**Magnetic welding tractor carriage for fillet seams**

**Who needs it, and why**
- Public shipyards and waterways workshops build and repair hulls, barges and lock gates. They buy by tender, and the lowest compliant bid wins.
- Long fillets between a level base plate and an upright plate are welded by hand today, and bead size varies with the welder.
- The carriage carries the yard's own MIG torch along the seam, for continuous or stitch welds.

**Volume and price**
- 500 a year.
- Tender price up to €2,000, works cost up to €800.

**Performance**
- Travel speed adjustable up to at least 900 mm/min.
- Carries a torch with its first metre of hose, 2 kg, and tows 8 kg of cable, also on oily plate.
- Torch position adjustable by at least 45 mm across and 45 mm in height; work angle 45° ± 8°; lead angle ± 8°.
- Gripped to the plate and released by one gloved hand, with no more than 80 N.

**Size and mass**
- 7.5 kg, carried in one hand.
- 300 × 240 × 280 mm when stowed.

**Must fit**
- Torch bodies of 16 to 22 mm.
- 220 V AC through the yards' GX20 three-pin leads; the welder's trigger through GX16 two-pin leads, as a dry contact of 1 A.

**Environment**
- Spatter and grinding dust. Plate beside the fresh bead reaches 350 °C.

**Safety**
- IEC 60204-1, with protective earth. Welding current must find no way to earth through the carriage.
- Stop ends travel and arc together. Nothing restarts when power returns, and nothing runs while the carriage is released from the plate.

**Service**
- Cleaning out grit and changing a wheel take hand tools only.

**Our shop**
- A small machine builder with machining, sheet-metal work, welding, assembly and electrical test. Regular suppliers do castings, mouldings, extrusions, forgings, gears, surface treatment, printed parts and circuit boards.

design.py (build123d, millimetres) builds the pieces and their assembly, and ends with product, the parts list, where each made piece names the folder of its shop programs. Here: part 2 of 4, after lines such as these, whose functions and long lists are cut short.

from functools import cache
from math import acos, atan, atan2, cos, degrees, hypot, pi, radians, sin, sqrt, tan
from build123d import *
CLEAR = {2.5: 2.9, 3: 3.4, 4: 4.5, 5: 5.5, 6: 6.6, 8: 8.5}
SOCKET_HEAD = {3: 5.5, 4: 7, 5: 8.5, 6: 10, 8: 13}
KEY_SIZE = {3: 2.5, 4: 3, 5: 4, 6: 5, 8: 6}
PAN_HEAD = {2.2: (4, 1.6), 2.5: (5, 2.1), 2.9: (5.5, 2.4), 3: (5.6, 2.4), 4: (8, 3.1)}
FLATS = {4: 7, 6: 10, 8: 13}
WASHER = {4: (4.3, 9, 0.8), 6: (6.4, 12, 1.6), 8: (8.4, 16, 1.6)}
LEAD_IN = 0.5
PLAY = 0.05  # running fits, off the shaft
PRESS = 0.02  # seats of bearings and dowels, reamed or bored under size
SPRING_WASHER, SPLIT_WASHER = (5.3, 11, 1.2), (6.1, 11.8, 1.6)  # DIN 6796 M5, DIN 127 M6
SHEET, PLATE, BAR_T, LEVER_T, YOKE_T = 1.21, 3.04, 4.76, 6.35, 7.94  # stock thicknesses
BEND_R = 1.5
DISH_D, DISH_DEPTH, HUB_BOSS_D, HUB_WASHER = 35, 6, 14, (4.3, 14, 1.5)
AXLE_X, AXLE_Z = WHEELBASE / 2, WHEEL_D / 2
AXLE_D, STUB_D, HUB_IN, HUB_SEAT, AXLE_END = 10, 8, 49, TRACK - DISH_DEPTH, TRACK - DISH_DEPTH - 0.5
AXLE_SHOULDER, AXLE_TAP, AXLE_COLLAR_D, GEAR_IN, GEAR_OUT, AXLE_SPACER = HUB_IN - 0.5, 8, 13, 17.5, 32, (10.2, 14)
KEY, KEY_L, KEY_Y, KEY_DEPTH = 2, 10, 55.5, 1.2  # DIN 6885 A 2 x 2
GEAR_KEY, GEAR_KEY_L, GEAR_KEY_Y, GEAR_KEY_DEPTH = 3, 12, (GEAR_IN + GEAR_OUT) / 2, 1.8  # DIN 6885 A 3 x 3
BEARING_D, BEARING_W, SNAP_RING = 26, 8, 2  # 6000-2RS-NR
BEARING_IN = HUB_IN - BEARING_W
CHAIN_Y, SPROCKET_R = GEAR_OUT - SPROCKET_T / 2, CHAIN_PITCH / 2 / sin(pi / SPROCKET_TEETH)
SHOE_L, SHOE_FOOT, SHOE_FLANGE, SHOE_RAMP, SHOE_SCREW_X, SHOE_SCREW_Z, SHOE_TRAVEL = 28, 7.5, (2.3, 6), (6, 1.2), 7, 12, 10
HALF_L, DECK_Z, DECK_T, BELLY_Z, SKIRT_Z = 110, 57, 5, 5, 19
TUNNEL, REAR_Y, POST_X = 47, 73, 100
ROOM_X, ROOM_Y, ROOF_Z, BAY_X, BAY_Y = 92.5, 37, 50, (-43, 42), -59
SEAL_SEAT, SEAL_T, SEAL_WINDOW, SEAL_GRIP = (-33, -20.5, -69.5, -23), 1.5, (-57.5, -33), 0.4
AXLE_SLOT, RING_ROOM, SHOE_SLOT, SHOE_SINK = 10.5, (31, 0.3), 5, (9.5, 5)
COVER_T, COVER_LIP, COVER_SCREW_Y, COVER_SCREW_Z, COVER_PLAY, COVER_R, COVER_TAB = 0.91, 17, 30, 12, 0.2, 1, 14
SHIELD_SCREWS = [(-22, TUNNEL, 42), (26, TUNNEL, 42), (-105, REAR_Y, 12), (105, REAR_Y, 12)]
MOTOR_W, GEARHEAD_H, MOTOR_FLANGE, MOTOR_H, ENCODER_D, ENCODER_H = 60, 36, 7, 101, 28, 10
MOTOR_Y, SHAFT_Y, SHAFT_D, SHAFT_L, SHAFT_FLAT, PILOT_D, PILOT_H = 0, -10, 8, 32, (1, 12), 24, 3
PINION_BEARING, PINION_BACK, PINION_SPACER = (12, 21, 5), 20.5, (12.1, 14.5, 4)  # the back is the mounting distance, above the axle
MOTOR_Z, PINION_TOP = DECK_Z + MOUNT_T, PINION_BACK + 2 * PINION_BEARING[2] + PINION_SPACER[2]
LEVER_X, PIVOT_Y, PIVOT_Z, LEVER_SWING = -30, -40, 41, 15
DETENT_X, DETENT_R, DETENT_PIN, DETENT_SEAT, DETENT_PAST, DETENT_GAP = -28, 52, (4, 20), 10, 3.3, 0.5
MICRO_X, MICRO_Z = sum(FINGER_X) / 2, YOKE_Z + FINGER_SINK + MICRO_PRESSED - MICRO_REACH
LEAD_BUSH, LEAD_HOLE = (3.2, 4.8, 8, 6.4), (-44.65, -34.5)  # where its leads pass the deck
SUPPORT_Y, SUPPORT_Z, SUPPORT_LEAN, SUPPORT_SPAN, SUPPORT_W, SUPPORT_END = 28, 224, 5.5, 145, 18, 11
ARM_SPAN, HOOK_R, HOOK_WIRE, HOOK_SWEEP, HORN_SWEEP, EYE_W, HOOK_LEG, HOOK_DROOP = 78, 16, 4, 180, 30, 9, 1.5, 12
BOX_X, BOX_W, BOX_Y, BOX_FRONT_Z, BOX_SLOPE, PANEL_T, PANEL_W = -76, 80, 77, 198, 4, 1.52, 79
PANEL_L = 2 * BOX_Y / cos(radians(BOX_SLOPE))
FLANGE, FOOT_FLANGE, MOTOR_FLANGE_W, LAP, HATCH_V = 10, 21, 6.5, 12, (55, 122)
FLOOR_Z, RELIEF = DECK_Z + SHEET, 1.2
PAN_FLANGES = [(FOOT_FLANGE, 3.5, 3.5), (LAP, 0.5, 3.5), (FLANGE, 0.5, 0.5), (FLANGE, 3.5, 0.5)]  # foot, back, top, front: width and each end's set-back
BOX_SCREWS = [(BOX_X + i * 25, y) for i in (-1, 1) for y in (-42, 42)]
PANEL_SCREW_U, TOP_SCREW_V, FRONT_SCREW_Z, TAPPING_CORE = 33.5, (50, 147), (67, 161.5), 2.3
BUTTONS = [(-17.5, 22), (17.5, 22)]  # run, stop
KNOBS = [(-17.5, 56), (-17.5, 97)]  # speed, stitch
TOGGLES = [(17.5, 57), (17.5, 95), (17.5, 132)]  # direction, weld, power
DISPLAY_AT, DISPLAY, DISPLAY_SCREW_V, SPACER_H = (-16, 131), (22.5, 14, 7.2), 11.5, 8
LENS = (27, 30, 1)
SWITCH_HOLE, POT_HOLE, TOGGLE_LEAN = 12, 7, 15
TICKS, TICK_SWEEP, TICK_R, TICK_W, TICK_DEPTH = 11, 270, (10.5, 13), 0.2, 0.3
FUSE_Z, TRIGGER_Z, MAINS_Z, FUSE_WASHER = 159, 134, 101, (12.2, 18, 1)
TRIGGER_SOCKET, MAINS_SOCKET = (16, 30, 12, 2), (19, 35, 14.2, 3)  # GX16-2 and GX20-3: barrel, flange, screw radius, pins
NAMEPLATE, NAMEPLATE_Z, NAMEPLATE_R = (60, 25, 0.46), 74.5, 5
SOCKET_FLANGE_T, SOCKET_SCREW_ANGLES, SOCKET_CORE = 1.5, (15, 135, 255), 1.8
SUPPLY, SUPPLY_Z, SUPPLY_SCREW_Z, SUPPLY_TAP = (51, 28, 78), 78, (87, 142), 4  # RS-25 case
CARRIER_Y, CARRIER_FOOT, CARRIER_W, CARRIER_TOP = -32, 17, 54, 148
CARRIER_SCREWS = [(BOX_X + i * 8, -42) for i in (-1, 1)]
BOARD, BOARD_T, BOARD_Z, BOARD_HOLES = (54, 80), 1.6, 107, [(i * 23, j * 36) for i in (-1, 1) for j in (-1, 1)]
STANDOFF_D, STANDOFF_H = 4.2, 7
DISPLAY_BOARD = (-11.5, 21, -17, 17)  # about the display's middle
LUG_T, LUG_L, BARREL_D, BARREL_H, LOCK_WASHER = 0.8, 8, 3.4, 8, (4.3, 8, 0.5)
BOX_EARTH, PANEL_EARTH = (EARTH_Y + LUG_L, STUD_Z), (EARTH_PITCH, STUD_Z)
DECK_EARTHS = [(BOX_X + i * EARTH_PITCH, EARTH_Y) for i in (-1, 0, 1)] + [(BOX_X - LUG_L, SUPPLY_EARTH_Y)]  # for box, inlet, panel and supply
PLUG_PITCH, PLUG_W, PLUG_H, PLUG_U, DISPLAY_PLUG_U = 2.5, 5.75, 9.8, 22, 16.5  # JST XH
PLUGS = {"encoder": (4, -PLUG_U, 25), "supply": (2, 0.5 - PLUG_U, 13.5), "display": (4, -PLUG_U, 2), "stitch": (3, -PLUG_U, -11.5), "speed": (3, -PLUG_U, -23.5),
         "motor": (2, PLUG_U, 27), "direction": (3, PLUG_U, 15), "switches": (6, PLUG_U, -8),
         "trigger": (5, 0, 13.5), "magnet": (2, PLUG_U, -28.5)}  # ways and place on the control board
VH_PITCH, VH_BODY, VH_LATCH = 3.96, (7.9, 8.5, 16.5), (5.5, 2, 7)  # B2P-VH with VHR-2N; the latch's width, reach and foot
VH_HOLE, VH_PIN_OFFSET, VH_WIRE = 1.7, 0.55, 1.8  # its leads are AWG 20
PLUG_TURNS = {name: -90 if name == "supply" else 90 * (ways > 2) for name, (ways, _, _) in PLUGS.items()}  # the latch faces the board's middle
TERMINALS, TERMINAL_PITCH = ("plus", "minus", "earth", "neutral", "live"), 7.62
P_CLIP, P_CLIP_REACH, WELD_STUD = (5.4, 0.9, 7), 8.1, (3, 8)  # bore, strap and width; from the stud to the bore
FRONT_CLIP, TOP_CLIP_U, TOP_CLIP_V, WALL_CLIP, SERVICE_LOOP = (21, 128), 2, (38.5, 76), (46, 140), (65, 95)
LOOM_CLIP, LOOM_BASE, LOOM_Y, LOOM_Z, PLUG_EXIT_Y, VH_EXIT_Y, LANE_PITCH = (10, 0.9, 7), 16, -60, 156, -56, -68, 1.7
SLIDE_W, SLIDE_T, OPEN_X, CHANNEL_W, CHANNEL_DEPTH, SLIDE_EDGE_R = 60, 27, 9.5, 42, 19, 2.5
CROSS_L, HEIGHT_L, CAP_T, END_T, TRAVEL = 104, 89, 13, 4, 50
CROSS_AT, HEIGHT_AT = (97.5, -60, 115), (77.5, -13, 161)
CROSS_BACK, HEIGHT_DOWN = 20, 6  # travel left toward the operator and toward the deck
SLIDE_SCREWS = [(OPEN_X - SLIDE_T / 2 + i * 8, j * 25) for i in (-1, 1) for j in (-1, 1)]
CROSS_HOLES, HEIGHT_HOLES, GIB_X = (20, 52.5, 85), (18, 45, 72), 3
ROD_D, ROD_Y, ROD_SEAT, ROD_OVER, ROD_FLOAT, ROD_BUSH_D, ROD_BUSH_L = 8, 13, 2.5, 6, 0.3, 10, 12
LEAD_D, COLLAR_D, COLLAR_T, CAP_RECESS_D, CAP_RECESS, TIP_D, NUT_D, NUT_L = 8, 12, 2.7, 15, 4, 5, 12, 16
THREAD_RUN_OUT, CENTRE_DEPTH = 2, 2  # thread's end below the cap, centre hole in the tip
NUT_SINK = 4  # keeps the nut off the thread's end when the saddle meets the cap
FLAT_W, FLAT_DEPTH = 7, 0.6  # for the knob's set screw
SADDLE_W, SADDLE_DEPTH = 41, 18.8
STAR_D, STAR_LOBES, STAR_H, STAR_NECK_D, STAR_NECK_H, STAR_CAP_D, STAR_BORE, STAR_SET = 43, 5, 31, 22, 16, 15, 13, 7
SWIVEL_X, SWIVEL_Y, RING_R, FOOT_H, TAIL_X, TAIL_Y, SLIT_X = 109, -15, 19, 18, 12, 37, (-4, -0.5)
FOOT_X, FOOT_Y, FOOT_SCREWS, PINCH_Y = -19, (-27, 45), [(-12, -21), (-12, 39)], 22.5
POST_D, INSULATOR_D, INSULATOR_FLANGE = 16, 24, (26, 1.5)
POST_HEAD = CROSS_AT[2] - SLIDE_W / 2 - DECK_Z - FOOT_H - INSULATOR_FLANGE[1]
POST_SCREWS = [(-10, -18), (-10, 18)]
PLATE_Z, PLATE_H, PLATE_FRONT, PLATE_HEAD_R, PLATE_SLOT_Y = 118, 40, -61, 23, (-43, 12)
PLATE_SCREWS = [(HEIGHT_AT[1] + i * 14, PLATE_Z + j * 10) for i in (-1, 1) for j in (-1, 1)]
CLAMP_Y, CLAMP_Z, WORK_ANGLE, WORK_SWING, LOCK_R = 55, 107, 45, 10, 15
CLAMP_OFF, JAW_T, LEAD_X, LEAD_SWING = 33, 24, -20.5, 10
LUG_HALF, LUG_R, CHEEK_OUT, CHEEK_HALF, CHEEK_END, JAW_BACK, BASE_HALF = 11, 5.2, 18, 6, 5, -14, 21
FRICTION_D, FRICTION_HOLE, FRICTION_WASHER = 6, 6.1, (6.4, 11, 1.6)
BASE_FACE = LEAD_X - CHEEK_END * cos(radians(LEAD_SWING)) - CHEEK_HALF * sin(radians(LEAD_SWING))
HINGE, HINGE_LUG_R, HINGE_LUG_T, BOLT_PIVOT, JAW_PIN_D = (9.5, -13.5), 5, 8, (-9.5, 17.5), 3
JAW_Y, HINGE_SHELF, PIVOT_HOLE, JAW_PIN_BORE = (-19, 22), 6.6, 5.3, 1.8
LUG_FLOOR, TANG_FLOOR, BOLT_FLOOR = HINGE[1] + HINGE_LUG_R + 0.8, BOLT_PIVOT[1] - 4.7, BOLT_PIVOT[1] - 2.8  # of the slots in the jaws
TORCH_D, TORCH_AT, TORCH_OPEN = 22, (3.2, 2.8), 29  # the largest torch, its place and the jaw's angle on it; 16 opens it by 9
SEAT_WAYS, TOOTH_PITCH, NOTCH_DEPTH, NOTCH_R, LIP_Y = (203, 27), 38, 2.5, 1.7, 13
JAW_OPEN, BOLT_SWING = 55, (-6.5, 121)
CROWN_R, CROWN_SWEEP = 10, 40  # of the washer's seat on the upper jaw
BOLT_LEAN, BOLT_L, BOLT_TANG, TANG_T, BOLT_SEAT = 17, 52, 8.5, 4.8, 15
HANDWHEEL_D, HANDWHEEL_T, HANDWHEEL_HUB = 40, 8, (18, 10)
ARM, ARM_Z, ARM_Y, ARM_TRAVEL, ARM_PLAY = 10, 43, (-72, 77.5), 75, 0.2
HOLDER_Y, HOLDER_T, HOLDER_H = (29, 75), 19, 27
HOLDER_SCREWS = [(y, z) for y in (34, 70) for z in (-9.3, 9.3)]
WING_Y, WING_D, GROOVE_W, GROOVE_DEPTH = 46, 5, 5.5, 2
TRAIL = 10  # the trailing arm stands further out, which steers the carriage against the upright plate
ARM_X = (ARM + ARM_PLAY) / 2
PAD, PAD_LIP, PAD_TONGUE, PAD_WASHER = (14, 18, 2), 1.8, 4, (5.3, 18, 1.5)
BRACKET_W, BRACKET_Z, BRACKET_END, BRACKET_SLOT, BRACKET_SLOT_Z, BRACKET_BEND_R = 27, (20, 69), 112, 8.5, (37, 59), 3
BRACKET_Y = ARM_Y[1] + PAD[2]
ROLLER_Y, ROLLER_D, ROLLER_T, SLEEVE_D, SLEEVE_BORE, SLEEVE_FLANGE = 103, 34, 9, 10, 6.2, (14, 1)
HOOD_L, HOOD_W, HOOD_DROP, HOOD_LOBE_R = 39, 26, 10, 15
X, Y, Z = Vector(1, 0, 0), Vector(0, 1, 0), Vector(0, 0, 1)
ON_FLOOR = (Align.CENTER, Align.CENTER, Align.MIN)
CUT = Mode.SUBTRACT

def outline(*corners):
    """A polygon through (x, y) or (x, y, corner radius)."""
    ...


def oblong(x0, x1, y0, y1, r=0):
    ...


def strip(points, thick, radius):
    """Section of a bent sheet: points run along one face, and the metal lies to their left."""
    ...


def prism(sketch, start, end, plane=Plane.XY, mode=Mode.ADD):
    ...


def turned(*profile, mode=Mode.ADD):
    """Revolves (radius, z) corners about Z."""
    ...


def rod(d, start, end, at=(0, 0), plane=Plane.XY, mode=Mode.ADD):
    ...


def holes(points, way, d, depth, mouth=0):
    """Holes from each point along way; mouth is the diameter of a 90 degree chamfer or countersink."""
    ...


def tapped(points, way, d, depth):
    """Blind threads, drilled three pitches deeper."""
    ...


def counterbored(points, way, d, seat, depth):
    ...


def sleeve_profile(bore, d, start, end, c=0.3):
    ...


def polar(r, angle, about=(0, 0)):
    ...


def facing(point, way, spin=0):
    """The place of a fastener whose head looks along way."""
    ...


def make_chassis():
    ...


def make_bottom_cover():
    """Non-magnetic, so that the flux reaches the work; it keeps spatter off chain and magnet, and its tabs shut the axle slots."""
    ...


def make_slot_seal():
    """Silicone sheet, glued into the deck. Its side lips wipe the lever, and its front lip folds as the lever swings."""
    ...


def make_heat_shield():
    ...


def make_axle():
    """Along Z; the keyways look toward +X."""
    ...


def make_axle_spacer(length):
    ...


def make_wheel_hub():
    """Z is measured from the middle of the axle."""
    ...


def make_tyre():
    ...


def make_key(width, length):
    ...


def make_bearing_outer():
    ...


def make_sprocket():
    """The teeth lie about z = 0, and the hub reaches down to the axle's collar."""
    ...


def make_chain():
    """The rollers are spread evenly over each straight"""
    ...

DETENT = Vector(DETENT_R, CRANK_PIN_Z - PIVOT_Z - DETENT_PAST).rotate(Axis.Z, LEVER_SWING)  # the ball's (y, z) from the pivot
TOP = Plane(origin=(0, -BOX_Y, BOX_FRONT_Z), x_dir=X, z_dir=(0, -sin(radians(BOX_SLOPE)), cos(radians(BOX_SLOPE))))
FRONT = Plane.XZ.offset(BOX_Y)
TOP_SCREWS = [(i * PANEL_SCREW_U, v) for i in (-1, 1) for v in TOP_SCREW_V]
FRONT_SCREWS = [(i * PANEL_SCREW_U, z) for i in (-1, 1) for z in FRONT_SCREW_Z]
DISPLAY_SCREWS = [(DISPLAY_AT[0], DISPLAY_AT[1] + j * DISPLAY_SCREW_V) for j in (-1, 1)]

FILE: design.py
SOCKET_SCREWS = [polar(size[2], a, (0, z)) for size, z in ((TRIGGER_SOCKET, TRIGGER_Z), (MAINS_SOCKET, MAINS_Z)) for a in SOCKET_SCREW_ANGLES]


def on(plane, points, height=0):
    return [plane.from_local_coords((*p, height)) for p in points]


def box_height(y, below):
    """Height at y of a plane that lies so far under the panel's face."""
    return BOX_FRONT_Z + (y + BOX_Y) * tan(radians(BOX_SLOPE)) - below / cos(radians(BOX_SLOPE))


@cache
def make_box_side(side):
    """A shallow pan; side is 1 next to the lever and -1 at the carriage's end. Ears shut its corners.
    The reliefs beside them are filled with seam sealer before painting"""
    bend, x = BEND_R + SHEET, BOX_W / 2

    def web(inset):
        front, back, low = PANEL_T - BOX_Y + inset, BOX_Y - SHEET - inset, FLOOR_Z + inset
        return [(front, low), (back, low), (back, box_height(back, PANEL_T + inset)), (front, box_height(front, PANEL_T + inset))]

    corners = web(bend)
    with BuildPart() as pan:
        prism(outline(*[(*p, r) for p, r in zip(web(0), (0.5, 0.5, 0.5, 1.7))]), x - SHEET, x, Plane.YZ)
        for a, b, (width, first, last) in zip(corners, corners[1:] + corners[:1], PAN_FLANGES):
            a, b = Vector(x, *a), Vector(x, *b)
            way, length = (b - a).normalized(), (b - a).length
            edge = Plane(origin=a, x_dir=way.cross(X), z_dir=way)
            prism(oblong(0, 2 * bend, -1, bend), first - RELIEF, length - last + RELIEF, edge, CUT)
            prism(strip([(-1, 0), (bend, 0), (bend, width)], SHEET, BEND_R), first, length - last, edge)
        prism(oblong(0, x - MOTOR_FLANGE_W, MOTOR_Y - MOTOR_W / 2 - 1, MOTOR_Y + MOTOR_W / 2 + 1, 1), FLOOR_Z, FLOOR_Z + SHEET, mode=CUT)
        # The gearmotor comes out through the top
        prism(oblong(0, x - MOTOR_FLANGE_W, *HATCH_V, 1), -PANEL_T - SHEET, -PANEL_T, TOP, CUT)
        holes([(u - BOX_X, y, FLOOR_Z) for u, y in BOX_SCREWS if u > BOX_X], Z, CLEAR[4], SHEET)
        holes(on(TOP, TOP_SCREWS[2:], -PANEL_T), -TOP.z_dir, TAPPING_CORE, SHEET)
        holes(on(FRONT, FRONT_SCREWS[2:], -PANEL_T), Y, TAPPING_CORE, SHEET)
        if side < 0:
            holes([(x, *BOX_EARTH)], -X, 4, SHEET)
            mirror(about=Plane.YZ, mode=Mode.REPLACE)
        else:
            # Notch for the magnet switch's leads
            prism(oblong(LEAD_HOLE[0] - BOX_X - 2.5, x - MOTOR_FLANGE_W, LEAD_HOLE[1] - 2.5, MOTOR_Y, 1), FLOOR_Z, FLOOR_Z + SHEET, mode=CUT)
    return pan.part


@cache
def make_box_back():
    with BuildPart() as back:
        prism(oblong(-BOX_W / 2, BOX_W / 2, DECK_Z, box_height(BOX_Y - SHEET, PANEL_T), 1), 0, SHEET)
        holes([(0, z, 0) for z in SUPPLY_SCREW_Z], Z, CLEAR[3], SHEET)
    return back.part


@cache
def make_box_floor():
    """Shuts the box where it overhangs the deck"""
    motor, half, bush = -AXLE_X - BOX_X, MOTOR_W / 2 + 0.5, LEAD_BUSH[3] / 2 + 0.3
    with BuildPart() as floor:
        prism(oblong(-PANEL_W / 2, PANEL_W / 2, PANEL_T - BOX_Y + 0.1, BOX_Y - SHEET - 0.1, 1), 0, SHEET)
        prism(oblong(motor - half, motor + half, MOTOR_Y - half, MOTOR_Y + half, 5), 0, SHEET, mode=CUT)
        prism(Pos(LEAD_HOLE[0] - BOX_X, LEAD_HOLE[1]) * oblong(-bush, bush, -bush, 3 * bush, bush), 0, SHEET, mode=CUT)
        holes([(x - BOX_X, y, 0) for x, y in BOX_SCREWS + CARRIER_SCREWS + DECK_EARTHS], Z, CLEAR[4], SHEET)
    return floor.part


@cache
def make_display_lens():
    """The display's screws draw it against the panel, under the window."""
    with BuildPart() as lens:
        prism(oblong(-LENS[0] / 2, LENS[0] / 2, -LENS[1] / 2, LENS[1] / 2, 2), 0, LENS[2])
        holes([(0, j * DISPLAY_SCREW_V, 0) for j in (-1, 1)], Z, CLEAR[2.5], LENS[2])
    return lens.part


@cache
def make_panel():
    far = TOP.from_local_coords((0, PANEL_L, 0))
    with BuildPart() as panel:
        prism(strip([(far.Y, far.Z), (-BOX_Y, BOX_FRONT_Z), (-BOX_Y, DECK_Z)], PANEL_T, 1.6), -PANEL_W / 2, PANEL_W / 2, Plane.YZ)
        for plane, points, d in ((TOP, BUTTONS + TOGGLES, SWITCH_HOLE + 0.2), (TOP, KNOBS, POT_HOLE + 0.2), (TOP, TOP_SCREWS, CLEAR[3]),
                                 (TOP, DISPLAY_SCREWS, CLEAR[2.5]), (FRONT, FRONT_SCREWS, CLEAR[3]), (FRONT, SOCKET_SCREWS, SOCKET_CORE),
                                 (FRONT, [(0, FUSE_Z)], SWITCH_HOLE + 0.2), (FRONT, [(0, TRIGGER_Z)], TRIGGER_SOCKET[0] + 0.3),
                                 (FRONT, [(0, MAINS_Z)], MAINS_SOCKET[0] + 0.3), (FRONT, [PANEL_EARTH], 4)):
            holes(on(plane, points), -plane.z_dir, d, PANEL_T)
        with BuildSketch(TOP):
            with Locations(DISPLAY_AT):
                Rectangle(DISPLAY[0] + 0.5, DISPLAY[1] + 0.5)
        extrude(amount=-PANEL_T, mode=CUT)
        # Speed scale
        with BuildSketch(TOP):
            with Locations(KNOBS[0]), PolarLocations(sum(TICK_R) / 2, TICKS, 90 - TICK_SWEEP / 2, TICK_SWEEP, endpoint=True):
                Rectangle(TICK_R[1] - TICK_R[0], TICK_W)
        extrude(amount=-TICK_DEPTH, mode=CUT)
    return panel.part


@cache
def make_nameplate():
    """Stuck on under the mains socket, over the head of the earth stud."""
    with BuildPart() as plate:
        with BuildSketch():
            RectangleRounded(*NAMEPLATE[:2], NAMEPLATE_R)
            with Locations((0, MAINS_Z - NAMEPLATE_Z)):
                Circle(MAINS_SOCKET[1] / 2 + 0.3, mode=CUT)
        extrude(amount=NAMEPLATE[2])
    return plate.part


@cache
def make_board_carrier():
    with BuildPart() as carrier:
        prism(strip([(CARRIER_Y - CARRIER_FOOT, FLOOR_Z), (CARRIER_Y, FLOOR_Z), (CARRIER_Y, CARRIER_TOP)], SHEET, BEND_R), -16, 16, Plane.YZ)
        prism(oblong(-CARRIER_W / 2 - 0.5, CARRIER_W / 2 + 0.5, DECK_Z + 8, CARRIER_TOP, 2), -CARRIER_Y, SHEET - CARRIER_Y, Plane.XZ)
        holes([(x - BOX_X, y, FLOOR_Z) for x, y in CARRIER_SCREWS], Z, CLEAR[4], SHEET)
        holes([(u, CARRIER_Y, BOARD_Z + v) for u, v in BOARD_HOLES], -Y, STANDOFF_D, SHEET)
    return carrier.part


@cache
def make_control_board():
    _, u, v = PLUGS["supply"]
    with BuildPart() as board:
        Box(*BOARD, BOARD_T, align=ON_FLOOR)
        holes([(*p, 0) for p in BOARD_HOLES], Z, 3.2, BOARD_T)
        holes([(u + VH_PIN_OFFSET, v + j * VH_PITCH / 2, 0) for j in (-1, 1)], Z, VH_HOLE, BOARD_T)
    return board.part


@cache
def make_display_board():
    with BuildPart() as board:
        prism(oblong(*DISPLAY_BOARD), 0, BOARD_T)
        holes([(0, j * DISPLAY_SCREW_V, 0) for j in (-1, 1)], Z, 2.7, BOARD_T)
    return board.part


# Panel parts have the panel's face at z = 0.
@cache
def make_display():
    with BuildPart() as display:
        Box(*DISPLAY, align=ON_FLOOR)
    return display.part


@cache
def make_supply():
    """Stands with its back on y = 0 and its terminals on top, under their cover."""
    w, t, h = SUPPLY
    with BuildPart() as supply:
        prism(oblong(-w / 2, w / 2, -t, 0, 2), 0, h)
        with Locations((0, 8 - t, h)), GridLocations(TERMINAL_PITCH, 0, len(TERMINALS), 1):
            Box(TERMINAL_PITCH - 1, 10, 8, align=ON_FLOOR)
        with Locations((0, 8 - t, h + 8)):
            Box(len(TERMINALS) * TERMINAL_PITCH + 1, 12, 1, align=ON_FLOOR)
        holes([(0, 0, z - SUPPLY_Z) for z in SUPPLY_SCREW_Z], -Y, 3, SUPPLY_TAP)
    return supply.part


@cache
def make_plug(ways):
    """A header with its plug in it; the key is a rib on one side."""
    half = (ways - 1) * PLUG_PITCH / 2
    with BuildPart() as plug:
        Box(2 * half + 4.9, PLUG_W, 7, align=ON_FLOOR)
        Box(2 * half + 3.2, 4.1, PLUG_H, align=ON_FLOOR)
        prism(oblong(-half, half, 0, PLUG_W / 2), 7, 8)
    return plug.part


@cache
def make_supply_plug():
    """A JST VH header with its plug in it; the latch on one side is also the key."""
    (_, depth, height), (width, reach, foot) = VH_BODY, VH_LATCH
    with BuildPart() as plug:
        Box(*VH_BODY, align=ON_FLOOR)
        prism(oblong(-width / 2, width / 2, 0, depth / 2 + reach), foot, height)
    return plug.part


@cache
def make_earth_lug():
    with BuildPart() as lug:
        rod(8, 0, LUG_T)
        prism(oblong(0, LUG_L, -1.5, 1.5), 0, LUG_T)
        rod(BARREL_D, 0, BARREL_H, (LUG_L, 0))
        rod(WASHER[4][0], 0, LUG_T, mode=CUT)
    return lug.part


def cable_loop(size, x):
    """The eye of a clip that lies on z = 0; the leads run along Y."""
    bore, strap, width = size
    for d, mode in ((bore + 2 * strap, Mode.ADD), (bore, CUT)):
        rod(d, -width / 2, width / 2, (x, bore / 2 + strap), Plane.XZ, mode)


@cache
def make_mains_clip():
    """About its stud."""
    half, ears = P_CLIP[2] / 2, 2 * P_CLIP[1]
    with BuildPart() as clip:
        prism(outline((-P_CLIP_REACH - 1, -half), (half, -half, 2), (half, half, 2), (-P_CLIP_REACH - 1, half)), 0, ears)
        cable_loop(P_CLIP, -P_CLIP_REACH)
        rod(CLEAR[3], 0, ears, mode=CUT)
    return clip.part


@cache
def make_loom_clip():
    """Its eye snaps open at the top."""
    half, (bore, strap, width) = LOOM_BASE / 2, LOOM_CLIP
    with BuildPart() as clip:
        prism(oblong(-half, half, -half, half, 2), 0, strap + 0.4)
        cable_loop(LOOM_CLIP, 0)
        prism(oblong(-0.3, 0.3, -width, width), bore, bore + 2 * strap, mode=CUT)
    return clip.part


@cache
def make_button():
    with BuildPart() as button:
        turned((0, -20), (5, -20), (5, -9), (SWITCH_HOLE / 2, -9), (SWITCH_HOLE / 2, 0), (9.5, 0), (9.5, 10, 0.8), (5.6, 10), (5.6, 4), (0, 4))
        for u in (-3, 3):
            prism(oblong(u - 0.3, u + 0.3, -1.4, 1.4), -25, -20)
    return button.part


@cache
def make_plunger():
    with BuildPart() as plunger:
        turned((0, 6), (5.5, 6), (5.5, 15, 0.6), (4.4, 15), (2, 14.4, 10), (0, 14.4))
    return plunger.part


@cache
def make_toggle():
    under = -PANEL_T
    with BuildPart() as toggle:
        prism(oblong(-7.5, 7.5, -13, 13, 1), under - 17, under)
        rod(SWITCH_HOLE, under, 5)
        for v in (-9, 0, 9):
            prism(oblong(-2.4, 2.4, v - 0.4, v + 0.4), under - 23, under - 17)
    return toggle.part


@cache
def make_boot():
    """Rubber boot with its moulded-in nut, over the switch's lever."""
    with BuildPart() as boot:
        turned((0, 5.5), (SWITCH_HOLE / 2, 5.5), (SWITCH_HOLE / 2, 0), (11, 0), (11, 3.8, 1), (9.2, 3.8), (8.6, 2.8, 0.3), (8, 3.8), (7.6, 7.2, 1.8), (0, 7.6))
        bat = revolve(Plane.XZ * outline((0, 0), (5, 0), (4.1, 20, 3.6), (0, 20)), Axis.Z, mode=Mode.PRIVATE)
        with Locations(Pos(0, 0, 5.8) * Rot(-TOGGLE_LEAN, 0, 0)):
            add(bat)
        rod(SWITCH_HOLE, 0, 5.5, mode=CUT)
    return boot.part


@cache
def make_pot():
    under = -PANEL_T
    with BuildPart() as pot:
        rod(16, under - 9, under)
        rod(POT_HOLE, under, 4.5)
        prism(oblong(0, 13, -7.5, 7.5), under - 3, under - 1.8)
        rod(6 + PLAY, under - 5, 4.5, mode=CUT)
    return pot.part


@cache
def make_pot_shaft():
    with BuildPart() as shaft:
        rod(6, -PANEL_T - 5, 15)
    return shaft.part


@cache
def make_knob():
    with BuildPart() as knob:
        turned((7, 3), (9.5, 3), (9.5, 19), (8.7, 20), (0, 20), (0, 15), (3, 15), (3, 6), (7, 6))
        with Locations((0, 0, 3)), PolarLocations(10.6, 12):
            Cylinder(1.6, 14.5, align=ON_FLOOR, mode=CUT)
        prism(oblong(-0.3, 0.3, 3, 9), 19.7, 20, mode=CUT)
    return knob.part


@cache
def make_fuse_holder():
    with BuildPart() as holder:
        turned((0, -22), (5, -22), (5, -9), (SWITCH_HOLE / 2, -9), (SWITCH_HOLE / 2, 0), (7.4, 0), (7, 6, 0.6), (4.5, 6), (4.5, 0), (2.7, 0), (2.7, -14), (0, -14))
        for u in (-3, 3):
            prism(oblong(u - 0.3, u + 0.3, -1.4, 1.4), -26, -22)
    return holder.part


@cache
def make_fuse_cap():
    with BuildPart() as cap:
        turned((2.55, 1), (4.5, 1), (4.5, 6), (6.2, 6), (5.7, 14, 0.8), (0, 14), (0, 6), (2.55, 6))
        with Locations((0, 0, 6)), PolarLocations(6.4, 16):
            Cylinder(0.7, 9, align=ON_FLOOR, mode=CUT)
    return cap.part


@cache
def make_socket(barrel, flange, screw_r, pins):
    r, t = barrel / 2, SOCKET_FLANGE_T
    with BuildPart() as socket:
        turned((0, -7), (r, -7), (r, 0), (flange / 2, 0), (flange / 2, t, 0.6), (r, t), (r, 10), (r - 1.4, 10), (r - 1.4, 1), (0, 1))
        # The coupling nut's thread is drawn as rings
        for z in range(4, 10):
            turned((r + 0.1, z - 0.4), (r - 0.5, z), (r + 0.1, z + 0.4), mode=CUT)
        for k in range(pins):
            rod(2.4, -12, 8, polar(r / 2.4, k * 360 / pins + 90 * (pins % 2)))
        rod(1.6, 1, 10, (0, 1.6 - r))  # key
        holes([(*polar(screw_r, a), 0) for a in SOCKET_SCREW_ANGLES], Z, 2.4, t)
    return socket.part


# ---- Cross slide. The bodies are cut from an extruded channel; the threads in one edge of each stay empty
BACK_X = OPEN_X - SLIDE_T
CROSS = Plane(origin=CROSS_AT, x_dir=-X, z_dir=-Y)
HEIGHT = Plane(origin=HEIGHT_AT, x_dir=X, z_dir=Z)
SWIVEL = Pos(SWIVEL_X, SWIVEL_Y, DECK_Z)
CHANNEL_HALF = [(BACK_X, SLIDE_W / 2, SLIDE_EDGE_R), (OPEN_X, SLIDE_W / 2, SLIDE_EDGE_R), (OPEN_X, CHANNEL_W / 2, 0.5), (OPEN_X - CHANNEL_DEPTH, CHANNEL_W / 2, 0.5)]
CHANNEL = CHANNEL_HALF + [(x, -y, r) for x, y, r in CHANNEL_HALF[::-1]]  # the extruded section


def slide_section():
    return oblong(BACK_X, OPEN_X, -SLIDE_W / 2, SLIDE_W / 2, SLIDE_EDGE_R)


def slide_body(length, top_holes):
    prism(outline(*CHANNEL), -length, 0)
    tapped([(*p, 0) for p in SLIDE_SCREWS], -Z, 4, 9.5)
    tapped([(*p, -length) for p in SLIDE_SCREWS], Z, 4, 9.5)
    holes([(GIB_X, -SLIDE_W / 2, -z) for z in top_holes], Y, 5, (SLIDE_W - CHANNEL_W) / 2)


@cache
def make_cross_body():
    with BuildPart() as body:
        slide_body(CROSS_L, CROSS_HOLES)
        seats = [CROSS.to_local_coords(Vector(SWIVEL_X + x, SWIVEL_Y + y, CROSS_AT[2] - SLIDE_W / 2)) for x, y in POST_SCREWS]
        holes(seats, -Y, 5, (SLIDE_W - CHANNEL_W) / 2)
    return body.part


@cache
def make_height_body():
    with BuildPart() as body:
        slide_body(HEIGHT_L, HEIGHT_HOLES)
        holes([(BACK_X, y - HEIGHT_AT[1], z - HEIGHT_AT[2]) for y, z in PLATE_SCREWS], X, 6, SLIDE_T - CHANNEL_DEPTH)
    return body.part


@cache
def make_slide_cap():
    with BuildPart() as cap:
        prism(slide_section(), 0, CAP_T)
        counterbored([(*p, CAP_T) for p in SLIDE_SCREWS], -Z, 4, 5, CAP_T)
        holes([(0, 0, 0)], Z, CAP_RECESS_D, CAP_RECESS)
        holes([(0, 0, 0)], Z, ROD_BUSH_D, CAP_T)
        holes([(0, y, 0) for y in (-ROD_Y, ROD_Y)], Z, ROD_D, ROD_OVER - ROD_SEAT + ROD_FLOAT, mouth=ROD_D + 2 * LEAD_IN)
    return cap.part


@cache
def make_end_plate():
    with BuildPart() as plate:
        prism(slide_section(), -END_T, 0)
        holes([(*p, 0) for p in SLIDE_SCREWS], -Z, CLEAR[4], END_T)
        holes([(0, 0, 0)], -Z, TIP_D, END_T)
        holes([(0, y, 0) for y in (-ROD_Y, ROD_Y)], -Z, ROD_D, ROD_SEAT, mouth=ROD_D + 2 * LEAD_IN)
    return plate.part


# The saddle's two halves, as (start, end) along each slide's own Z
CROSS_HALF = (-CROSS_BACK - (CROSS_L - TRAVEL), -CROSS_BACK)
HEIGHT_HALF = (-HEIGHT_DOWN - (HEIGHT_L - TRAVEL), -HEIGHT_DOWN)
SADDLE_AT = Vector((CROSS_AT[0] + HEIGHT_AT[0]) / 2, HEIGHT_AT[1], CROSS_AT[2])


@cache
def make_saddle():
    """One block that rides in both channels."""
    face = (CROSS_AT[0] - HEIGHT_AT[0]) / 2
    with BuildPart() as saddle:
        for slide, (start, end) in ((CROSS, CROSS_HALF), (HEIGHT, HEIGHT_HALF)):
            plane = Plane(origin=slide.origin - SADDLE_AT, x_dir=slide.x_dir, z_dir=slide.z_dir)
            prism(oblong(face - SADDLE_DEPTH, face, -SADDLE_W / 2, SADDLE_W / 2), start, end, plane)
            holes(on(plane, [(0, -ROD_Y), (0, ROD_Y)], end), -plane.z_dir, ROD_BUSH_D, end - start, mouth=ROD_BUSH_D + 2 * LEAD_IN)
            holes(on(plane, [(0, 0)], end), -plane.z_dir, NUT_D, NUT_SINK + NUT_L, mouth=NUT_D + 2 * LEAD_IN)
            holes(on(plane, [(0, 0)], end), -plane.z_dir, LEAD_D + 1, end - start)
    return saddle.part


KNOB_Z = CAP_T + WASHER[8][2]


@cache
def make_lead_screw(length):
    r, j, tip, c = LEAD_D / 2, (LEAD_D - PLAY) / 2, (TIP_D - PLAY) / 2, LEAD_IN
    collar, top, low = CAP_RECESS - 1 - 2 * PLAY, KNOB_Z + STAR_BORE - 0.5, -length - END_T + 0.5
    with BuildPart() as screw:
        turned((0, low + CENTRE_DEPTH), (CENTRE_DEPTH * tan(pi / 6), low), (tip - 0.3, low), (tip, low + 0.3), (tip, 0.5 - length), (r - 1, 0.5 - length), (r, 1.5 - length), (r, collar - COLLAR_T),
               (COLLAR_D / 2, collar - COLLAR_T), (COLLAR_D / 2, collar), (j, collar), (j, top - c), (j - c, top), (0, top))
        prism(oblong(-r, r, KNOB_Z + STAR_SET - FLAT_W / 2, KNOB_Z + STAR_SET + FLAT_W / 2), r - FLAT_DEPTH, r, Plane.YZ, CUT)
    return screw.part


@cache
def make_lead_nut():
    """Its seat is knurled."""
    r = (NUT_D + 0.03) / 2
    with BuildPart() as nut:
        turned((LEAD_D / 2, -NUT_L), (r - LEAD_IN, -NUT_L), (r, LEAD_IN - NUT_L), (r, -0.3), (r - 0.3, 0), (LEAD_D / 2, 0))
    return nut.part

@cache
def make_star_knob():
    step, r = 360 / STAR_LOBES, STAR_D / 2
    with BuildPart() as knob:
        with BuildSketch(Plane.XY.offset(STAR_NECK_H)) as star:
            Circle(r)
            with PolarLocations(r + 8, STAR_LOBES, step / 2):
                Circle(12.5, mode=CUT)
            fillet(star.vertices(), 4.5)
        extrude(amount=STAR_H - STAR_NECK_H)
        fillet(knob.edges().group_by(Axis.Z)[0], 1.5)
        # Crowned face, seat of the cap, neck
        turned((STAR_CAP_D / 2 + 2, STAR_H), (r + 1, STAR_H - 2.5), (r + 1, STAR_H), mode=CUT)
        rod(STAR_CAP_D, STAR_H - 2, STAR_H, mode=CUT)
        rod(STAR_NECK_D, 0, STAR_NECK_H)
        rod(LEAD_D, 0, STAR_BORE, mode=CUT)
        holes([(0, 0, STAR_SET)], X, 4, STAR_NECK_D)
    return knob.part


@cache
def make_star_cap():
    with BuildPart() as cap:
        turned((0, STAR_H - 2), (STAR_CAP_D / 2, STAR_H - 2), (STAR_CAP_D / 2, STAR_H + 0.3, 0.3), (0, STAR_H + 0.3))
    return cap.part


@cache
def make_slide_foot():
    """A split clamp on the deck, about the post. The slit lies under the slide"""
    with BuildPart() as foot:
        with BuildSketch() as plan:
            Circle(RING_R)
            add(oblong(FOOT_X, SLIT_X[0], *FOOT_Y, 3))
            add(oblong(FOOT_X, TAIL_X, 0, TAIL_Y, 1))
            for corner in ((SLIT_X[0], -RING_R), (TAIL_X, RING_R - 4)):
                fillet(plan.vertices().sort_by_distance((*corner, 0))[0], 3.3)
        extrude(amount=FOOT_H)
        holes([(0, 0, FOOT_H)], -Z, INSULATOR_D, FOOT_H, mouth=INSULATOR_D + 2 * LEAD_IN)
        prism(oblong(*SLIT_X, 0, TAIL_Y), 0, FOOT_H, mode=CUT)
        counterbored([(*p, FOOT_H) for p in FOOT_SCREWS], -Z, 5, 8, FOOT_H)
        holes([(TAIL_X, PINCH_Y, FOOT_H / 2)], -X, CLEAR[6], TAIL_X - SLIT_X[1])
        holes([(SLIT_X[0], PINCH_Y, FOOT_H / 2)], -X, 6, SLIT_X[0] - FOOT_X)
    return foot.part


@cache
def make_insulator():
    """Slit bush that keeps the welding current out of the carriage."""
    b, r, (flange, t) = POST_D / 2, (INSULATOR_D - 0.03) / 2, INSULATOR_FLANGE
    with BuildPart() as bush:
        turned((b, 0.5 - FOOT_H), (r - LEAD_IN, 0.5 - FOOT_H), (r, 1 - FOOT_H), (r, 0), (flange / 2, 0), (flange / 2, t), (b + LEAD_IN, t), (b, t - LEAD_IN))
        prism(oblong(0, flange, -0.8, 0.8), -FOOT_H, t, mode=CUT)
    return bush.part


@cache
def make_slide_post():
    r, low = (POST_D - 0.03) / 2, -FOOT_H
    with BuildPart() as post:
        prism(outline((-18, -25, 2), (-2, -25, 2), (-2, -9, 3.3), (11, -9, 1), (11, 9, 1), (-2, 9, 3.3), (-2, 25, 2), (-18, 25, 2)), 0, POST_HEAD)
        turned((0, low + 1), (r - LEAD_IN, low + 1), (r, low + 1 + LEAD_IN), (r, 0), (0, 0))
        counterbored([(*p, 0) for p in POST_SCREWS], Z, 5, 5, POST_HEAD)
    return post.part


# ---- Torch holder
PLATE_X = HEIGHT_AT[0] + BACK_X - BAR_T
CLAMP = Plane(origin=(PLATE_X - CLAMP_OFF, CLAMP_Y, CLAMP_Z), x_dir=-X, z_dir=(0, cos(radians(WORK_ANGLE)), -sin(radians(WORK_ANGLE))))
BOLT = CLAMP.location * Pos(*BOLT_PIVOT) * Rot(0, 0, BOLT_LEAN) * Rot(0, 90, 0)


@cache
def make_torch_plate():
    """Drawn in the (y, z) plane about the clamp's pivot."""
    slot, low, high = CLEAR[6] / 2, PLATE_Z - PLATE_H / 2 - CLAMP_Z, PLATE_Z + PLATE_H / 2 - CLAMP_Z
    reach = WORK_SWING - degrees((CLEAR[5] - 5) / 2 / LOCK_R)
    with BuildPart() as plate:
        with BuildSketch():
            add(outline((PLATE_FRONT - CLAMP_Y, low, 3), (0, low), (0, PLATE_HEAD_R), (-25, high, 30), (PLATE_FRONT - CLAMP_Y, high, 3)))
            Circle(PLATE_HEAD_R)
            for z in {z for _, z in PLATE_SCREWS}:
                add(oblong(PLATE_SLOT_Y[0] - CLAMP_Y, PLATE_SLOT_Y[1] - CLAMP_Y, z - CLAMP_Z - slot, z - CLAMP_Z + slot, slot), mode=CUT)
            Circle(PIVOT_HOLE / 2, mode=CUT)
            with BuildLine(mode=Mode.PRIVATE) as arc:
                CenterArc((0, 0), LOCK_R, 90 - WORK_ANGLE - reach, 2 * reach)
            SlotArc(arc.edges()[0], CLEAR[5], mode=CUT)
        extrude(amount=BAR_T)
    return plate.part


def jaw_face(y):
    """X of the line on which the shut jaws meet."""
    return -1 - y * tan(radians(9))


def notches(centre, way):
    """A jaw's seat: four teeth on the circle of the largest torch, and three notches between them."""
    return [(*polar(TORCH_D / 2 + NOTCH_DEPTH * (k % 2), way + (k - 3) * TOOTH_PITCH / 2, centre), NOTCH_R * (k % 2)) for k in range(7)]


@cache
def make_clamp_base():
    with BuildPart() as base:
        prism(oblong(-BASE_HALF, BASE_HALF, -JAW_T / 2, JAW_T / 2, 2), -CLAMP_OFF, BASE_FACE, Plane.YZ)
        prism(outline((BASE_FACE, -LUG_R), (LEAD_X + LUG_R, -LUG_R), (LEAD_X + LUG_R, LUG_R), (BASE_FACE, LUG_R)), -LUG_HALF, LUG_HALF, Plane.XZ)
        holes([(LEAD_X, -LUG_HALF, 0)], Y, FRICTION_HOLE, 2 * LUG_HALF)
        holes([(-CLAMP_OFF, LOCK_R, 0)], X, 5, BASE_FACE + CLAMP_OFF)
        holes([(-CLAMP_OFF, 0, 0)], X, 5, LEAD_X + LUG_R + CLAMP_OFF)
    return base.part


@cache
def make_lower_jaw():
    half, (hx, hy), shelf, slot = JAW_T / 2, HINGE, HINGE[0] - HINGE_SHELF, TANG_T / 2 + 0.2
    with BuildPart() as jaw:
        prism(outline((JAW_BACK, JAW_Y[0]), (shelf, JAW_Y[0]), (shelf, -11), *notches(TORCH_AT, SEAT_WAYS[0])[::-1], (jaw_face(LIP_Y), LIP_Y),
                      (jaw_face(JAW_Y[1]), JAW_Y[1]), (JAW_BACK, JAW_Y[1])), -half, half)
        prism(outline((0, hy - HINGE_LUG_R), (hx + HINGE_LUG_R, hy - HINGE_LUG_R, HINGE_LUG_R), (hx + HINGE_LUG_R, hy + HINGE_LUG_R, HINGE_LUG_R),
                      (0, hy + HINGE_LUG_R)), -HINGE_LUG_T / 2, HINGE_LUG_T / 2)
        # Fixed cheek of the lead-angle hinge; its corners meet the base at each end of the range
        prism(oblong(LEAD_X - CHEEK_END, JAW_BACK, LUG_HALF, CHEEK_OUT), -CHEEK_HALF, CHEEK_HALF)
        holes([(LEAD_X, LUG_HALF, 0)], Y, FRICTION_D, CHEEK_OUT - LUG_HALF)
        prism(outline((JAW_BACK - 2.3, -slot, slot), (5, -slot), (5, slot), (JAW_BACK - 2.3, slot, slot)), -JAW_Y[1], -TANG_FLOOR, Plane.XZ, CUT)
        holes([(*BOLT_PIVOT, -half)], Z, JAW_PIN_D - PRESS, JAW_T)
        holes([(*HINGE, -half)], Z, JAW_PIN_D + 0.1, JAW_T)
    return jaw.part


@cache
def make_loose_cheek():
    """One screw squeezes the base's lug between this and the jaw's own cheek. Its straight edge lies on the jaw's back, so it turns with it"""
    edge = JAW_BACK - LEAD_X - PLAY
    with BuildPart() as cheek:
        prism(outline((edge, -JAW_T / 2 + 2), (edge, JAW_T / 2 - 2), (-CHEEK_END, CHEEK_HALF - 1, 2), (-CHEEK_END, 1 - CHEEK_HALF, 2)), 0, PLATE)
        holes([(0, 0, 0)], Z, FRICTION_HOLE, PLATE)
    return cheek.part


@cache
def make_upper_jaw():
    """The washer's seat is crowned, and the slot's floor stops the bolt in line with the crown's centre, so the bolt pulls straight on any torch."""
    half, (hx, hy), reach = JAW_T / 2, HINGE, CROWN_R * tan(radians(CROWN_SWEEP / 2))
    seat = polar(BOLT_SEAT, BOLT_LEAN, BOLT_PIVOT)
    crown = polar(reach, BOLT_LEAN + 90, seat)
    centre = Vector(hx, hy) + Vector(TORCH_AT[0] - hx, TORCH_AT[1] - hy).rotate(Axis.Z, TORCH_OPEN)
    heel = polar(7, 180 + degrees(acos(HINGE_SHELF / 7)) + JAW_OPEN, HINGE)
    with BuildPart() as jaw:
        prism(outline(heel, (hx + 5, hy - 5, 3), (hx + 6.8, hy + 5, 10), (14.5, 3, 10), polar(9.5, BOLT_LEAN - 90, seat), (*crown, CROWN_R),
                      polar(reach, BOLT_LEAN + 90 + CROWN_SWEEP, crown), (jaw_face(26) + 1, 26), (jaw_face(JAW_Y[1]), JAW_Y[1]), (jaw_face(LIP_Y), LIP_Y),
                      *notches((centre.X, centre.Y), SEAT_WAYS[1])[::-1], (hx - 5.9, hy + 2), (hx - 5.6, hy - 3)), -half, half)
        prism(oblong(-5, 25, -25, LUG_FLOOR), -HINGE_LUG_T / 2 - 0.1, HINGE_LUG_T / 2 + 0.1, mode=CUT)
        prism(oblong(-10, 25, BOLT_FLOOR, 35), -4.25, 4.25, mode=CUT)
        holes([(*HINGE, -half)], Z, JAW_PIN_D - PRESS, JAW_T)
    return jaw.part


@cache
def make_swing_bolt():
    """Along Z from its pin, which lies along X."""
    r = 4
    with BuildPart() as bolt:
        turned((0, -3.5), (r - 1.5, -3.5), (r, -2), (r, BOLT_L - 0.8), (r - 0.8, BOLT_L), (0, BOLT_L))
        for side in (-1, 1):
            prism(oblong(side * TANG_T / 2, side * r, -r, r), -3.5, BOLT_TANG, mode=CUT)
        holes([(-r, 0, 0)], X, JAW_PIN_D + 0.1, 2 * r)
    return bolt.part


@cache
def make_handwheel():
    hub, h = HANDWHEEL_HUB[0] / 2, HANDWHEEL_HUB[1]
    with BuildPart() as wheel:
        turned((4, 0), (hub, 0), (hub, h), (HANDWHEEL_D / 2, h, 1), (HANDWHEEL_D / 2, h + HANDWHEEL_T, 1), (4, h + HANDWHEEL_T))
        with Locations((0, 0, h)), PolarLocations(HANDWHEEL_D / 2 + 0.2, 48):
            Box(0.9, 0.9, HANDWHEEL_T, rotation=(0, 0, 45), align=ON_FLOOR, mode=CUT)
    return wheel.part


# ---- Guides
@cache
def make_guide_holder():
    gap = ARM + ARM_PLAY
    with BuildPart() as holder:
        prism(oblong(0, HOLDER_T, *HOLDER_Y), -HOLDER_H / 2, HOLDER_H / 2)
        prism(oblong(0, gap, *HOLDER_Y), -gap / 2, gap / 2, mode=CUT)
        counterbored([(HOLDER_T, y, z) for y, z in HOLDER_SCREWS], -X, 3, 4, HOLDER_T)
        holes([(HOLDER_T, WING_Y, 0)], -X, WING_D, HOLDER_T - gap)
    return holder.part


@cache
def make_guide_arm():
    """About its own axis. The wing screw presses on the groove's floor, and stops the arm at its ends."""
    half, w = ARM / 2, GROOVE_W / 2
    with BuildPart() as arm:
        prism(oblong(-half, half, *ARM_Y), -half, half)
        prism(oblong(WING_Y - ARM_TRAVEL - WING_D / 2, WING_Y + WING_D / 2, -w, w, w), half - GROOVE_DEPTH, half, Plane.YZ, CUT)
        tapped([(0, ARM_Y[1], 0)], -Y, 5, 9)
    return arm.part


@cache
def make_arm_pad():
    """Z runs along the screw from the arm's end. Its lips straddle the arm and its tongue lies in the bracket's slot, so the bracket can't turn."""
    (w, h, t), gap, r = PAD, (ARM + ARM_PLAY) / 2, (BRACKET_SLOT - ARM_PLAY) / 2
    with BuildPart() as pad:
        prism(oblong(-w / 2, w / 2, -h / 2, h / 2, 1), -PAD_LIP, t)
        prism(oblong(-w, w, -gap, gap), -PAD_LIP, 0, mode=CUT)
        prism(oblong(-r, r, -r, r + PAD_TONGUE, r), t, t + PLATE - 0.3)
        holes([(0, 0, 0)], Z, PIVOT_HOLE, t + PLATE)
    return pad.part


@cache
def make_roller_bracket():
    half, slot, (low, high) = BRACKET_W / 2, BRACKET_SLOT / 2, BRACKET_Z
    with BuildPart() as bracket:
        prism(strip([(BRACKET_Y, high), (BRACKET_Y, low), (BRACKET_END, low)], PLATE, BRACKET_BEND_R), -half, half, Plane.YZ)
        prism(oblong(-slot, slot, BRACKET_SLOT_Z[0] - slot, BRACKET_SLOT_Z[1] + slot, slot), -BRACKET_Y - PLATE, -BRACKET_Y, Plane.XZ, CUT)
        holes([(0, ROLLER_Y, low)], Z, CLEAR[6], PLATE)
    return bracket.part


@cache
def make_roller_hood():
    half = HOOD_L / 2
    with BuildPart() as hood:
        prism(strip([(half, SHEET - HOOD_DROP), (half, SHEET), (-half, SHEET), (-half, SHEET - HOOD_DROP)], SHEET, BEND_R), -HOOD_W / 2, HOOD_W / 2, Plane.XZ)
        rod(2 * HOOD_LOBE_R, 0, SHEET)
        holes([(0, 0, 0)], Z, CLEAR[6], SHEET)
    return hood.part


@cache
def make_roller():
    """Steel, as the trailing one runs just above the fresh bead, at up to 350 C."""
    b, r = SLEEVE_D / 2, ROLLER_D / 2
    with BuildPart() as roller:
        turned((b, 0), (r - 1, 0), (r, 1), (r, ROLLER_T - 1), (r - 1, ROLLER_T), (b + LEAD_IN, ROLLER_T), (b, ROLLER_T - LEAD_IN))
    return roller.part


SLEEVE_L = ROLLER_T + 0.2 + SLEEVE_FLANGE[1]


@cache
def make_roller_sleeve():
    b, r, (flange, t) = SLEEVE_BORE / 2, (SLEEVE_D - 2 * PLAY) / 2, SLEEVE_FLANGE
    with BuildPart() as sleeve:
        turned((b, 0), (r - 0.3, 0), (r, 0.3), (r, SLEEVE_L - t), (flange / 2, SLEEVE_L - t), (flange / 2, SLEEVE_L), (b, SLEEVE_L))
    return sleeve.part


# ---- Standard parts
def hexagon(flats, start, end, mode=Mode.ADD):
    prism(outline(*[polar(flats / 2 / cos(pi / 6), 60 * k) for k in range(6)]), start, end, mode=mode)


def shank(d, length):
    c = min(0.12 * d, 0.6)
    return (0, -length), (d / 2 - c, -length), (d / 2, c - length)


def cross_recess(size, top, depth):
    for w, h in ((size, size / 4), (size / 4, size)):
        prism(oblong(-w / 2, w / 2, -h / 2, h / 2), top - depth, top, mode=CUT)


@cache
def make_socket_screw(d, length):
    r = SOCKET_HEAD[d] / 2
    with BuildPart() as screw:
        turned(*shank(d, length), (d / 2, 0), (r, 0), (r, 0.9 * d), (r - 0.08 * d, d), (0, d))
        hexagon(KEY_SIZE[d], 0.45 * d, d, CUT)
    return screw.part


@cache
def make_pan_screw(d, length):
    head, h = PAN_HEAD[d]
    with BuildPart() as screw:
        turned(*shank(d, length), (d / 2, 0), (head / 2, 0), (head / 2, h, 0.55 * h), (0, h))
        cross_recess(head / 2, h, h / 2)
    return screw.part


@cache
def make_countersunk_screw(d, length):
    with BuildPart() as screw:
        turned(*shank(d, length), (d / 2, -0.62 * d), (1.12 * d, 0), (0, 0))
        cross_recess(1.1 * d, 0, 0.4 * d)
    return screw.part


@cache
def make_hex_bolt(d, length):
    with BuildPart() as bolt:
        turned(*shank(d, length), (d / 2, 0), (0, 0))
        hexagon(FLATS[d], 0, 4)
    return bolt.part


@cache
def make_set_screw(d, length):
    with BuildPart() as screw:
        turned(*shank(d, length), (d / 2, 0), (0, 0))
        hexagon(d / 2, -d / 2, 0, CUT)
    return screw.part


@cache
def make_nut(d, flats, height):
    with BuildPart() as nut:
        hexagon(flats, 0, height)
        rod(d, 0, height, mode=CUT)
    return nut.part


@cache
def make_lock_nut():
    """ISO 10511 M3."""
    with BuildPart() as nut:
        hexagon(5.5, 0, 2.4)
        turned((0, 2.4), (2.6, 2.4), (2.6, 4, 0.4), (0, 4))
        rod(3, 0, 4, mode=CUT)
    return nut.part


@cache
def make_dome_nut(d):
    r = 0.475 * FLATS[d]
    with BuildPart() as nut:
        hexagon(FLATS[d], 0, 0.8 * d)
        turned((0, 0.8 * d), (r, 0.8 * d), (r, 2 * d, r - 0.1), (0, 2 * d))
        rod(d, 0, 1.2 * d, mode=CUT)
    return nut.part


def wings(d):
    turned((0, 0), (d, 0), (0.8 * d, 1.3 * d), (0, 1.3 * d))
    for side in (-1, 1):
        prism(outline((side * 0.6 * d, 0.45 * d), (side * d, 0.47 * d), (side * 2.6 * d, 1.9 * d, 0.4 * d), (side * 1.8 * d, 2.75 * d, 0.4 * d), (side * 0.6 * d, 1.2 * d)),
              -0.2 * d, 0.2 * d, Plane.XZ)


@cache
def make_wing_nut(d):
    with BuildPart() as nut:
        wings(d)
        rod(d, 0, 3 * d, mode=CUT)
    return nut.part


@cache
def make_wing_screw(d, length):
    with BuildPart() as screw:
        wings(d)
        turned(*shank(d, length), (d / 2, 0), (0, 0))
    return screw.part


@cache
def make_ring(bore, d, height, flange=0):
    """Washer, bush or spacer; a flange is 1 thick."""
    with BuildPart() as ring:
        rod(d, 0, height)
        if flange:
            rod(flange, 0, 1)
        rod(bore, 0, height, mode=CUT)
    return ring.part


@cache
def make_split_washer():
    """As it lies when pressed flat."""
    bore, d, height = SPLIT_WASHER
    with BuildPart() as washer:
        turned(*sleeve_profile(bore, d, 0, height))
        prism(oblong(0, d, -0.4, 0.4), 0, height, mode=CUT)
    return washer.part


@cache
def make_pin(d, length):
    c = min(d / 10, LEAD_IN)
    with BuildPart() as pin:
        turned((0, 0), (d / 2 - c, 0), (d / 2, c), (d / 2, length - c), (d / 2 - c, length), (0, length))
    return pin.part


# ---- Places
def side_view(x, y=0, z=0):
    """For a piece drawn in the (y, z) plane."""
    return Pos(x, y, z) * Plane.YZ.location


def hub_place(x, side):
    """On an axle, looking outward, with its X down."""
    return Plane(origin=(x, 0, AXLE_Z), x_dir=-Z, z_dir=Y * side).location


WHEELS = [hub_place(x, side) for x in (-AXLE_X, AXLE_X) for side in (-1, 1)]
GEARED = [WHEELS[k] for k in (0, 1, 3)]  # the axle ends that carry a gear
SPROCKETS = [hub_place(x, 1) * Pos(0, 0, CHAIN_Y) for x in (-AXLE_X, AXLE_X)]
BEVEL = WHEELS[0] * Pos(0, 0, -SHAFT_Y)
PINION = Pos(-AXLE_X, SHAFT_Y, AXLE_Z)
RADIAL = Rot(0, 90, 0)  # a set screw's head toward +X
BOX = Pos(BOX_X, 0, 0)
PANEL_TOP, PANEL_FRONT = BOX * TOP.location, BOX * FRONT.location
BOARD_PLACE = Pos(BOX_X, CARRIER_Y - STANDOFF_H, BOARD_Z) * Rot(90, 0, 0)
DISPLAY_DEPTH = PANEL_T + LENS[2] + SPACER_H
DISPLAY_PLACE = PANEL_TOP * Pos(*DISPLAY_AT, -DISPLAY_DEPTH)
HEADERS = {name: BOARD_PLACE * Pos(u, v, BOARD_T) * Rot(0, 0, PLUG_TURNS[name]) for name, (_, u, v) in PLUGS.items()}
PLUG_PLACES = {n: [place for name, place in HEADERS.items() if name != "supply" and PLUGS[name][0] == n] for n in (2, 3, 4)}
DISPLAY_PLUG = DISPLAY_PLACE * Pos(DISPLAY_PLUG_U, 0, -BOARD_T) * Rot(180, 0, -90)  # pin 1, +5 V, toward the operator
PINION_BEARINGS = [PINION * Pos(0, 0, z) for z in (PINION_BACK, PINION_TOP - PINION_BEARING[2])]
PLUNGER = side_view(DETENT_X - DETENT_PIN[0] / 2 - DETENT_GAP, PIVOT_Y + DETENT.X, PIVOT_Z + DETENT.Y)
MICRO_PLACE = Plane(origin=(MICRO_X, BAY_Y, MICRO_Z), x_dir=X, z_dir=Y).location
FUSE = PANEL_FRONT * Pos(0, FUSE_Z, FUSE_WASHER[2])
WALL_U = BOX_W / 2 - SHEET
P_CLIPS = [PANEL_FRONT * Pos(*FRONT_CLIP, -PANEL_T) * Rot(0, 180, 0) * Pos(P_CLIP_REACH, 0),
           *[PANEL_TOP * Pos(TOP_CLIP_U, v, -PANEL_T) * Rot(180, 0, 0) * Pos(P_CLIP_REACH, 0) for v in TOP_CLIP_V],
           Plane(origin=(BOX_X + WALL_U, *WALL_CLIP), x_dir=Y, z_dir=-X).location * Pos(P_CLIP_REACH, 0)]
LOOM_CLIPS = [Plane(origin=(BOX_X + side * WALL_U, LOOM_Y, LOOM_Z), x_dir=Y, z_dir=X * -side).location for side in (-1, 1)]
SHOE_SCREWS = [facing((x, TUNNEL - SHOE_SINK[1], SHOE_SCREW_Z), Y) for x in (-SHOE_SCREW_X, SHOE_SCREW_X)]
# Earth points: the studs of box and panel, whose pads stay bare of paint and oxide, and four screws in the deck.
# Each takes one lug, between two toothed washers
EARTHS = [side_view(BOX_X - BOX_W / 2 + SHEET, *BOX_EARTH) * Rot(0, 0, 90), PANEL_FRONT * Pos(*PANEL_EARTH, -PANEL_T) * Rot(180, 0, -90),
          *[Pos(*p, FLOOR_Z) * Rot(0, 0, turn) for p, turn in zip(DECK_EARTHS, (90, 90, 90, 0))]]
LUGS = [place * Pos(0, 0, LOCK_WASHER[2]) for place in EARTHS]
LUG_TOPS = [place * Pos(0, 0, LUG_T + LOCK_WASHER[2]) for place in LUGS]
SLIDES = [(CROSS.location, CROSS_L, CROSS_HALF), (HEIGHT.location, HEIGHT_L, HEIGHT_HALF)]
STARS = [CROSS.location * Rot(0, 0, 125) * Pos(0, 0, KNOB_Z), HEIGHT.location * Rot(0, 0, 148) * Pos(0, 0, KNOB_Z)]
GUIDES = [Pos(HALF_L, 0, ARM_Z), Pos(-HALF_L, 0, ARM_Z) * Rot(0, 180, 0)]
GUIDE_OUT = (0, TRAIL)
ARMS = [Pos(HALF_L + ARM_X, GUIDE_OUT[0], 0), Pos(-HALF_L - ARM_X, GUIDE_OUT[1], 0)]
SUPPORT_X = LEVER_X + LEVER_T
SUPPORT_WAY = Vector(0, sin(radians(SUPPORT_LEAN)), cos(radians(SUPPORT_LEAN)))
ELBOW = Vector(SUPPORT_X, SUPPORT_Y, SUPPORT_Z) - SUPPORT_WAY * SUPPORT_SPAN
EYE = ELBOW + Vector(2 * BAR_T, -ARM_SPAN, 0)
HOOK = Pos(EYE) * Rot(HOOK_DROOP, 0, 0)
WING_BOLTS = [side_view(SUPPORT_X + BAR_T, SUPPORT_Y, SUPPORT_Z), side_view(EYE.X, ELBOW.Y, ELBOW.Z)]
PADS = [a * Plane(origin=(0, ARM_Y[1], ARM_Z), x_dir=-X, z_dir=Y).location for a in ARMS]
PAD_WASHERS = [pad * Pos(0, 0, PAD[2] + PLATE) for pad in PADS]
HOOD_Z, SLEEVE_Z = BRACKET_Z[0] + PLATE, BRACKET_Z[0] - SLEEVE_L
CHEEK = CLAMP.location * Pos(LEAD_X, -LUG_HALF, 0) * Rot(90, 0, 0)
HANDWHEEL_S = BOLT_SEAT + 2 * WASHER[8][2]


if __name__ == "__main__":
    assembly = Compound(children=[
        Location() * make_chassis(),  # Chassis-1
        Location() * make_bottom_cover(),  # Bottom cover-1
        *[facing((i * (HALF_L + COVER_PLAY + COVER_T), j * COVER_SCREW_Y, COVER_SCREW_Z), X * i) * make_pan_screw(3, 6) for i in (-1, 1) for j in (-1, 1)],  # Cover screw
        Pos(0, 0, DECK_Z - SEAL_T) * make_slot_seal(),  # Slot seal-1
        Location() * make_heat_shield(),  # Heat shield-1
        *[facing(Vector(p) + Y * SHEET, Y) * make_pan_screw(4, 8) for p in SHIELD_SCREWS],  # Shield screw

        *[w * Pos(0, 0, BEARING_IN) * make_bearing_outer() for w in WHEELS],  # Bearing outer ring
        *[w * Pos(0, 0, BEARING_IN) * make_ring(AXLE_D, 15.1, BEARING_W) for w in WHEELS],  # Bearing inner ring
        *[w * make_axle() for w in WHEELS[1::2]],  # Axle
        *[w * Pos(STUB_D / 2 - KEY_DEPTH, 0, KEY_Y) * make_key(KEY, KEY_L) for w in WHEELS],  # Wheel key
        *[w * Pos(AXLE_D / 2 - GEAR_KEY_DEPTH, 0, GEAR_KEY_Y) * make_key(GEAR_KEY, GEAR_KEY_L) for w in GEARED],  # Gear key
        *[w * Pos(0, 0, GEAR_OUT) * make_axle_spacer(BEARING_IN - GEAR_OUT) for w in GEARED],  # Axle spacer
        WHEELS[2] * Pos(0, 0, GEAR_IN) * make_axle_spacer(BEARING_IN - GEAR_IN),  # Long spacer-1
        *[w * make_wheel_hub() for w in WHEELS],  # Wheel hub
        *[w * make_tyre() for w in WHEELS],  # Tyre
        *[w * Pos(0, 0, HUB_SEAT) * make_ring(*HUB_WASHER) for w in WHEELS],  # Wheel washer
        *[w * Pos(0, 0, HUB_SEAT + HUB_WASHER[2]) * make_pan_screw(4, 8) for w in WHEELS],  # Wheel screw
        *[s * make_sprocket() for s in SPROCKETS],  # Sprocket
        Pos(0, CHAIN_Y, AXLE_Z) * Rot(90, 0, 0) * make_chain(),  # Chain-1
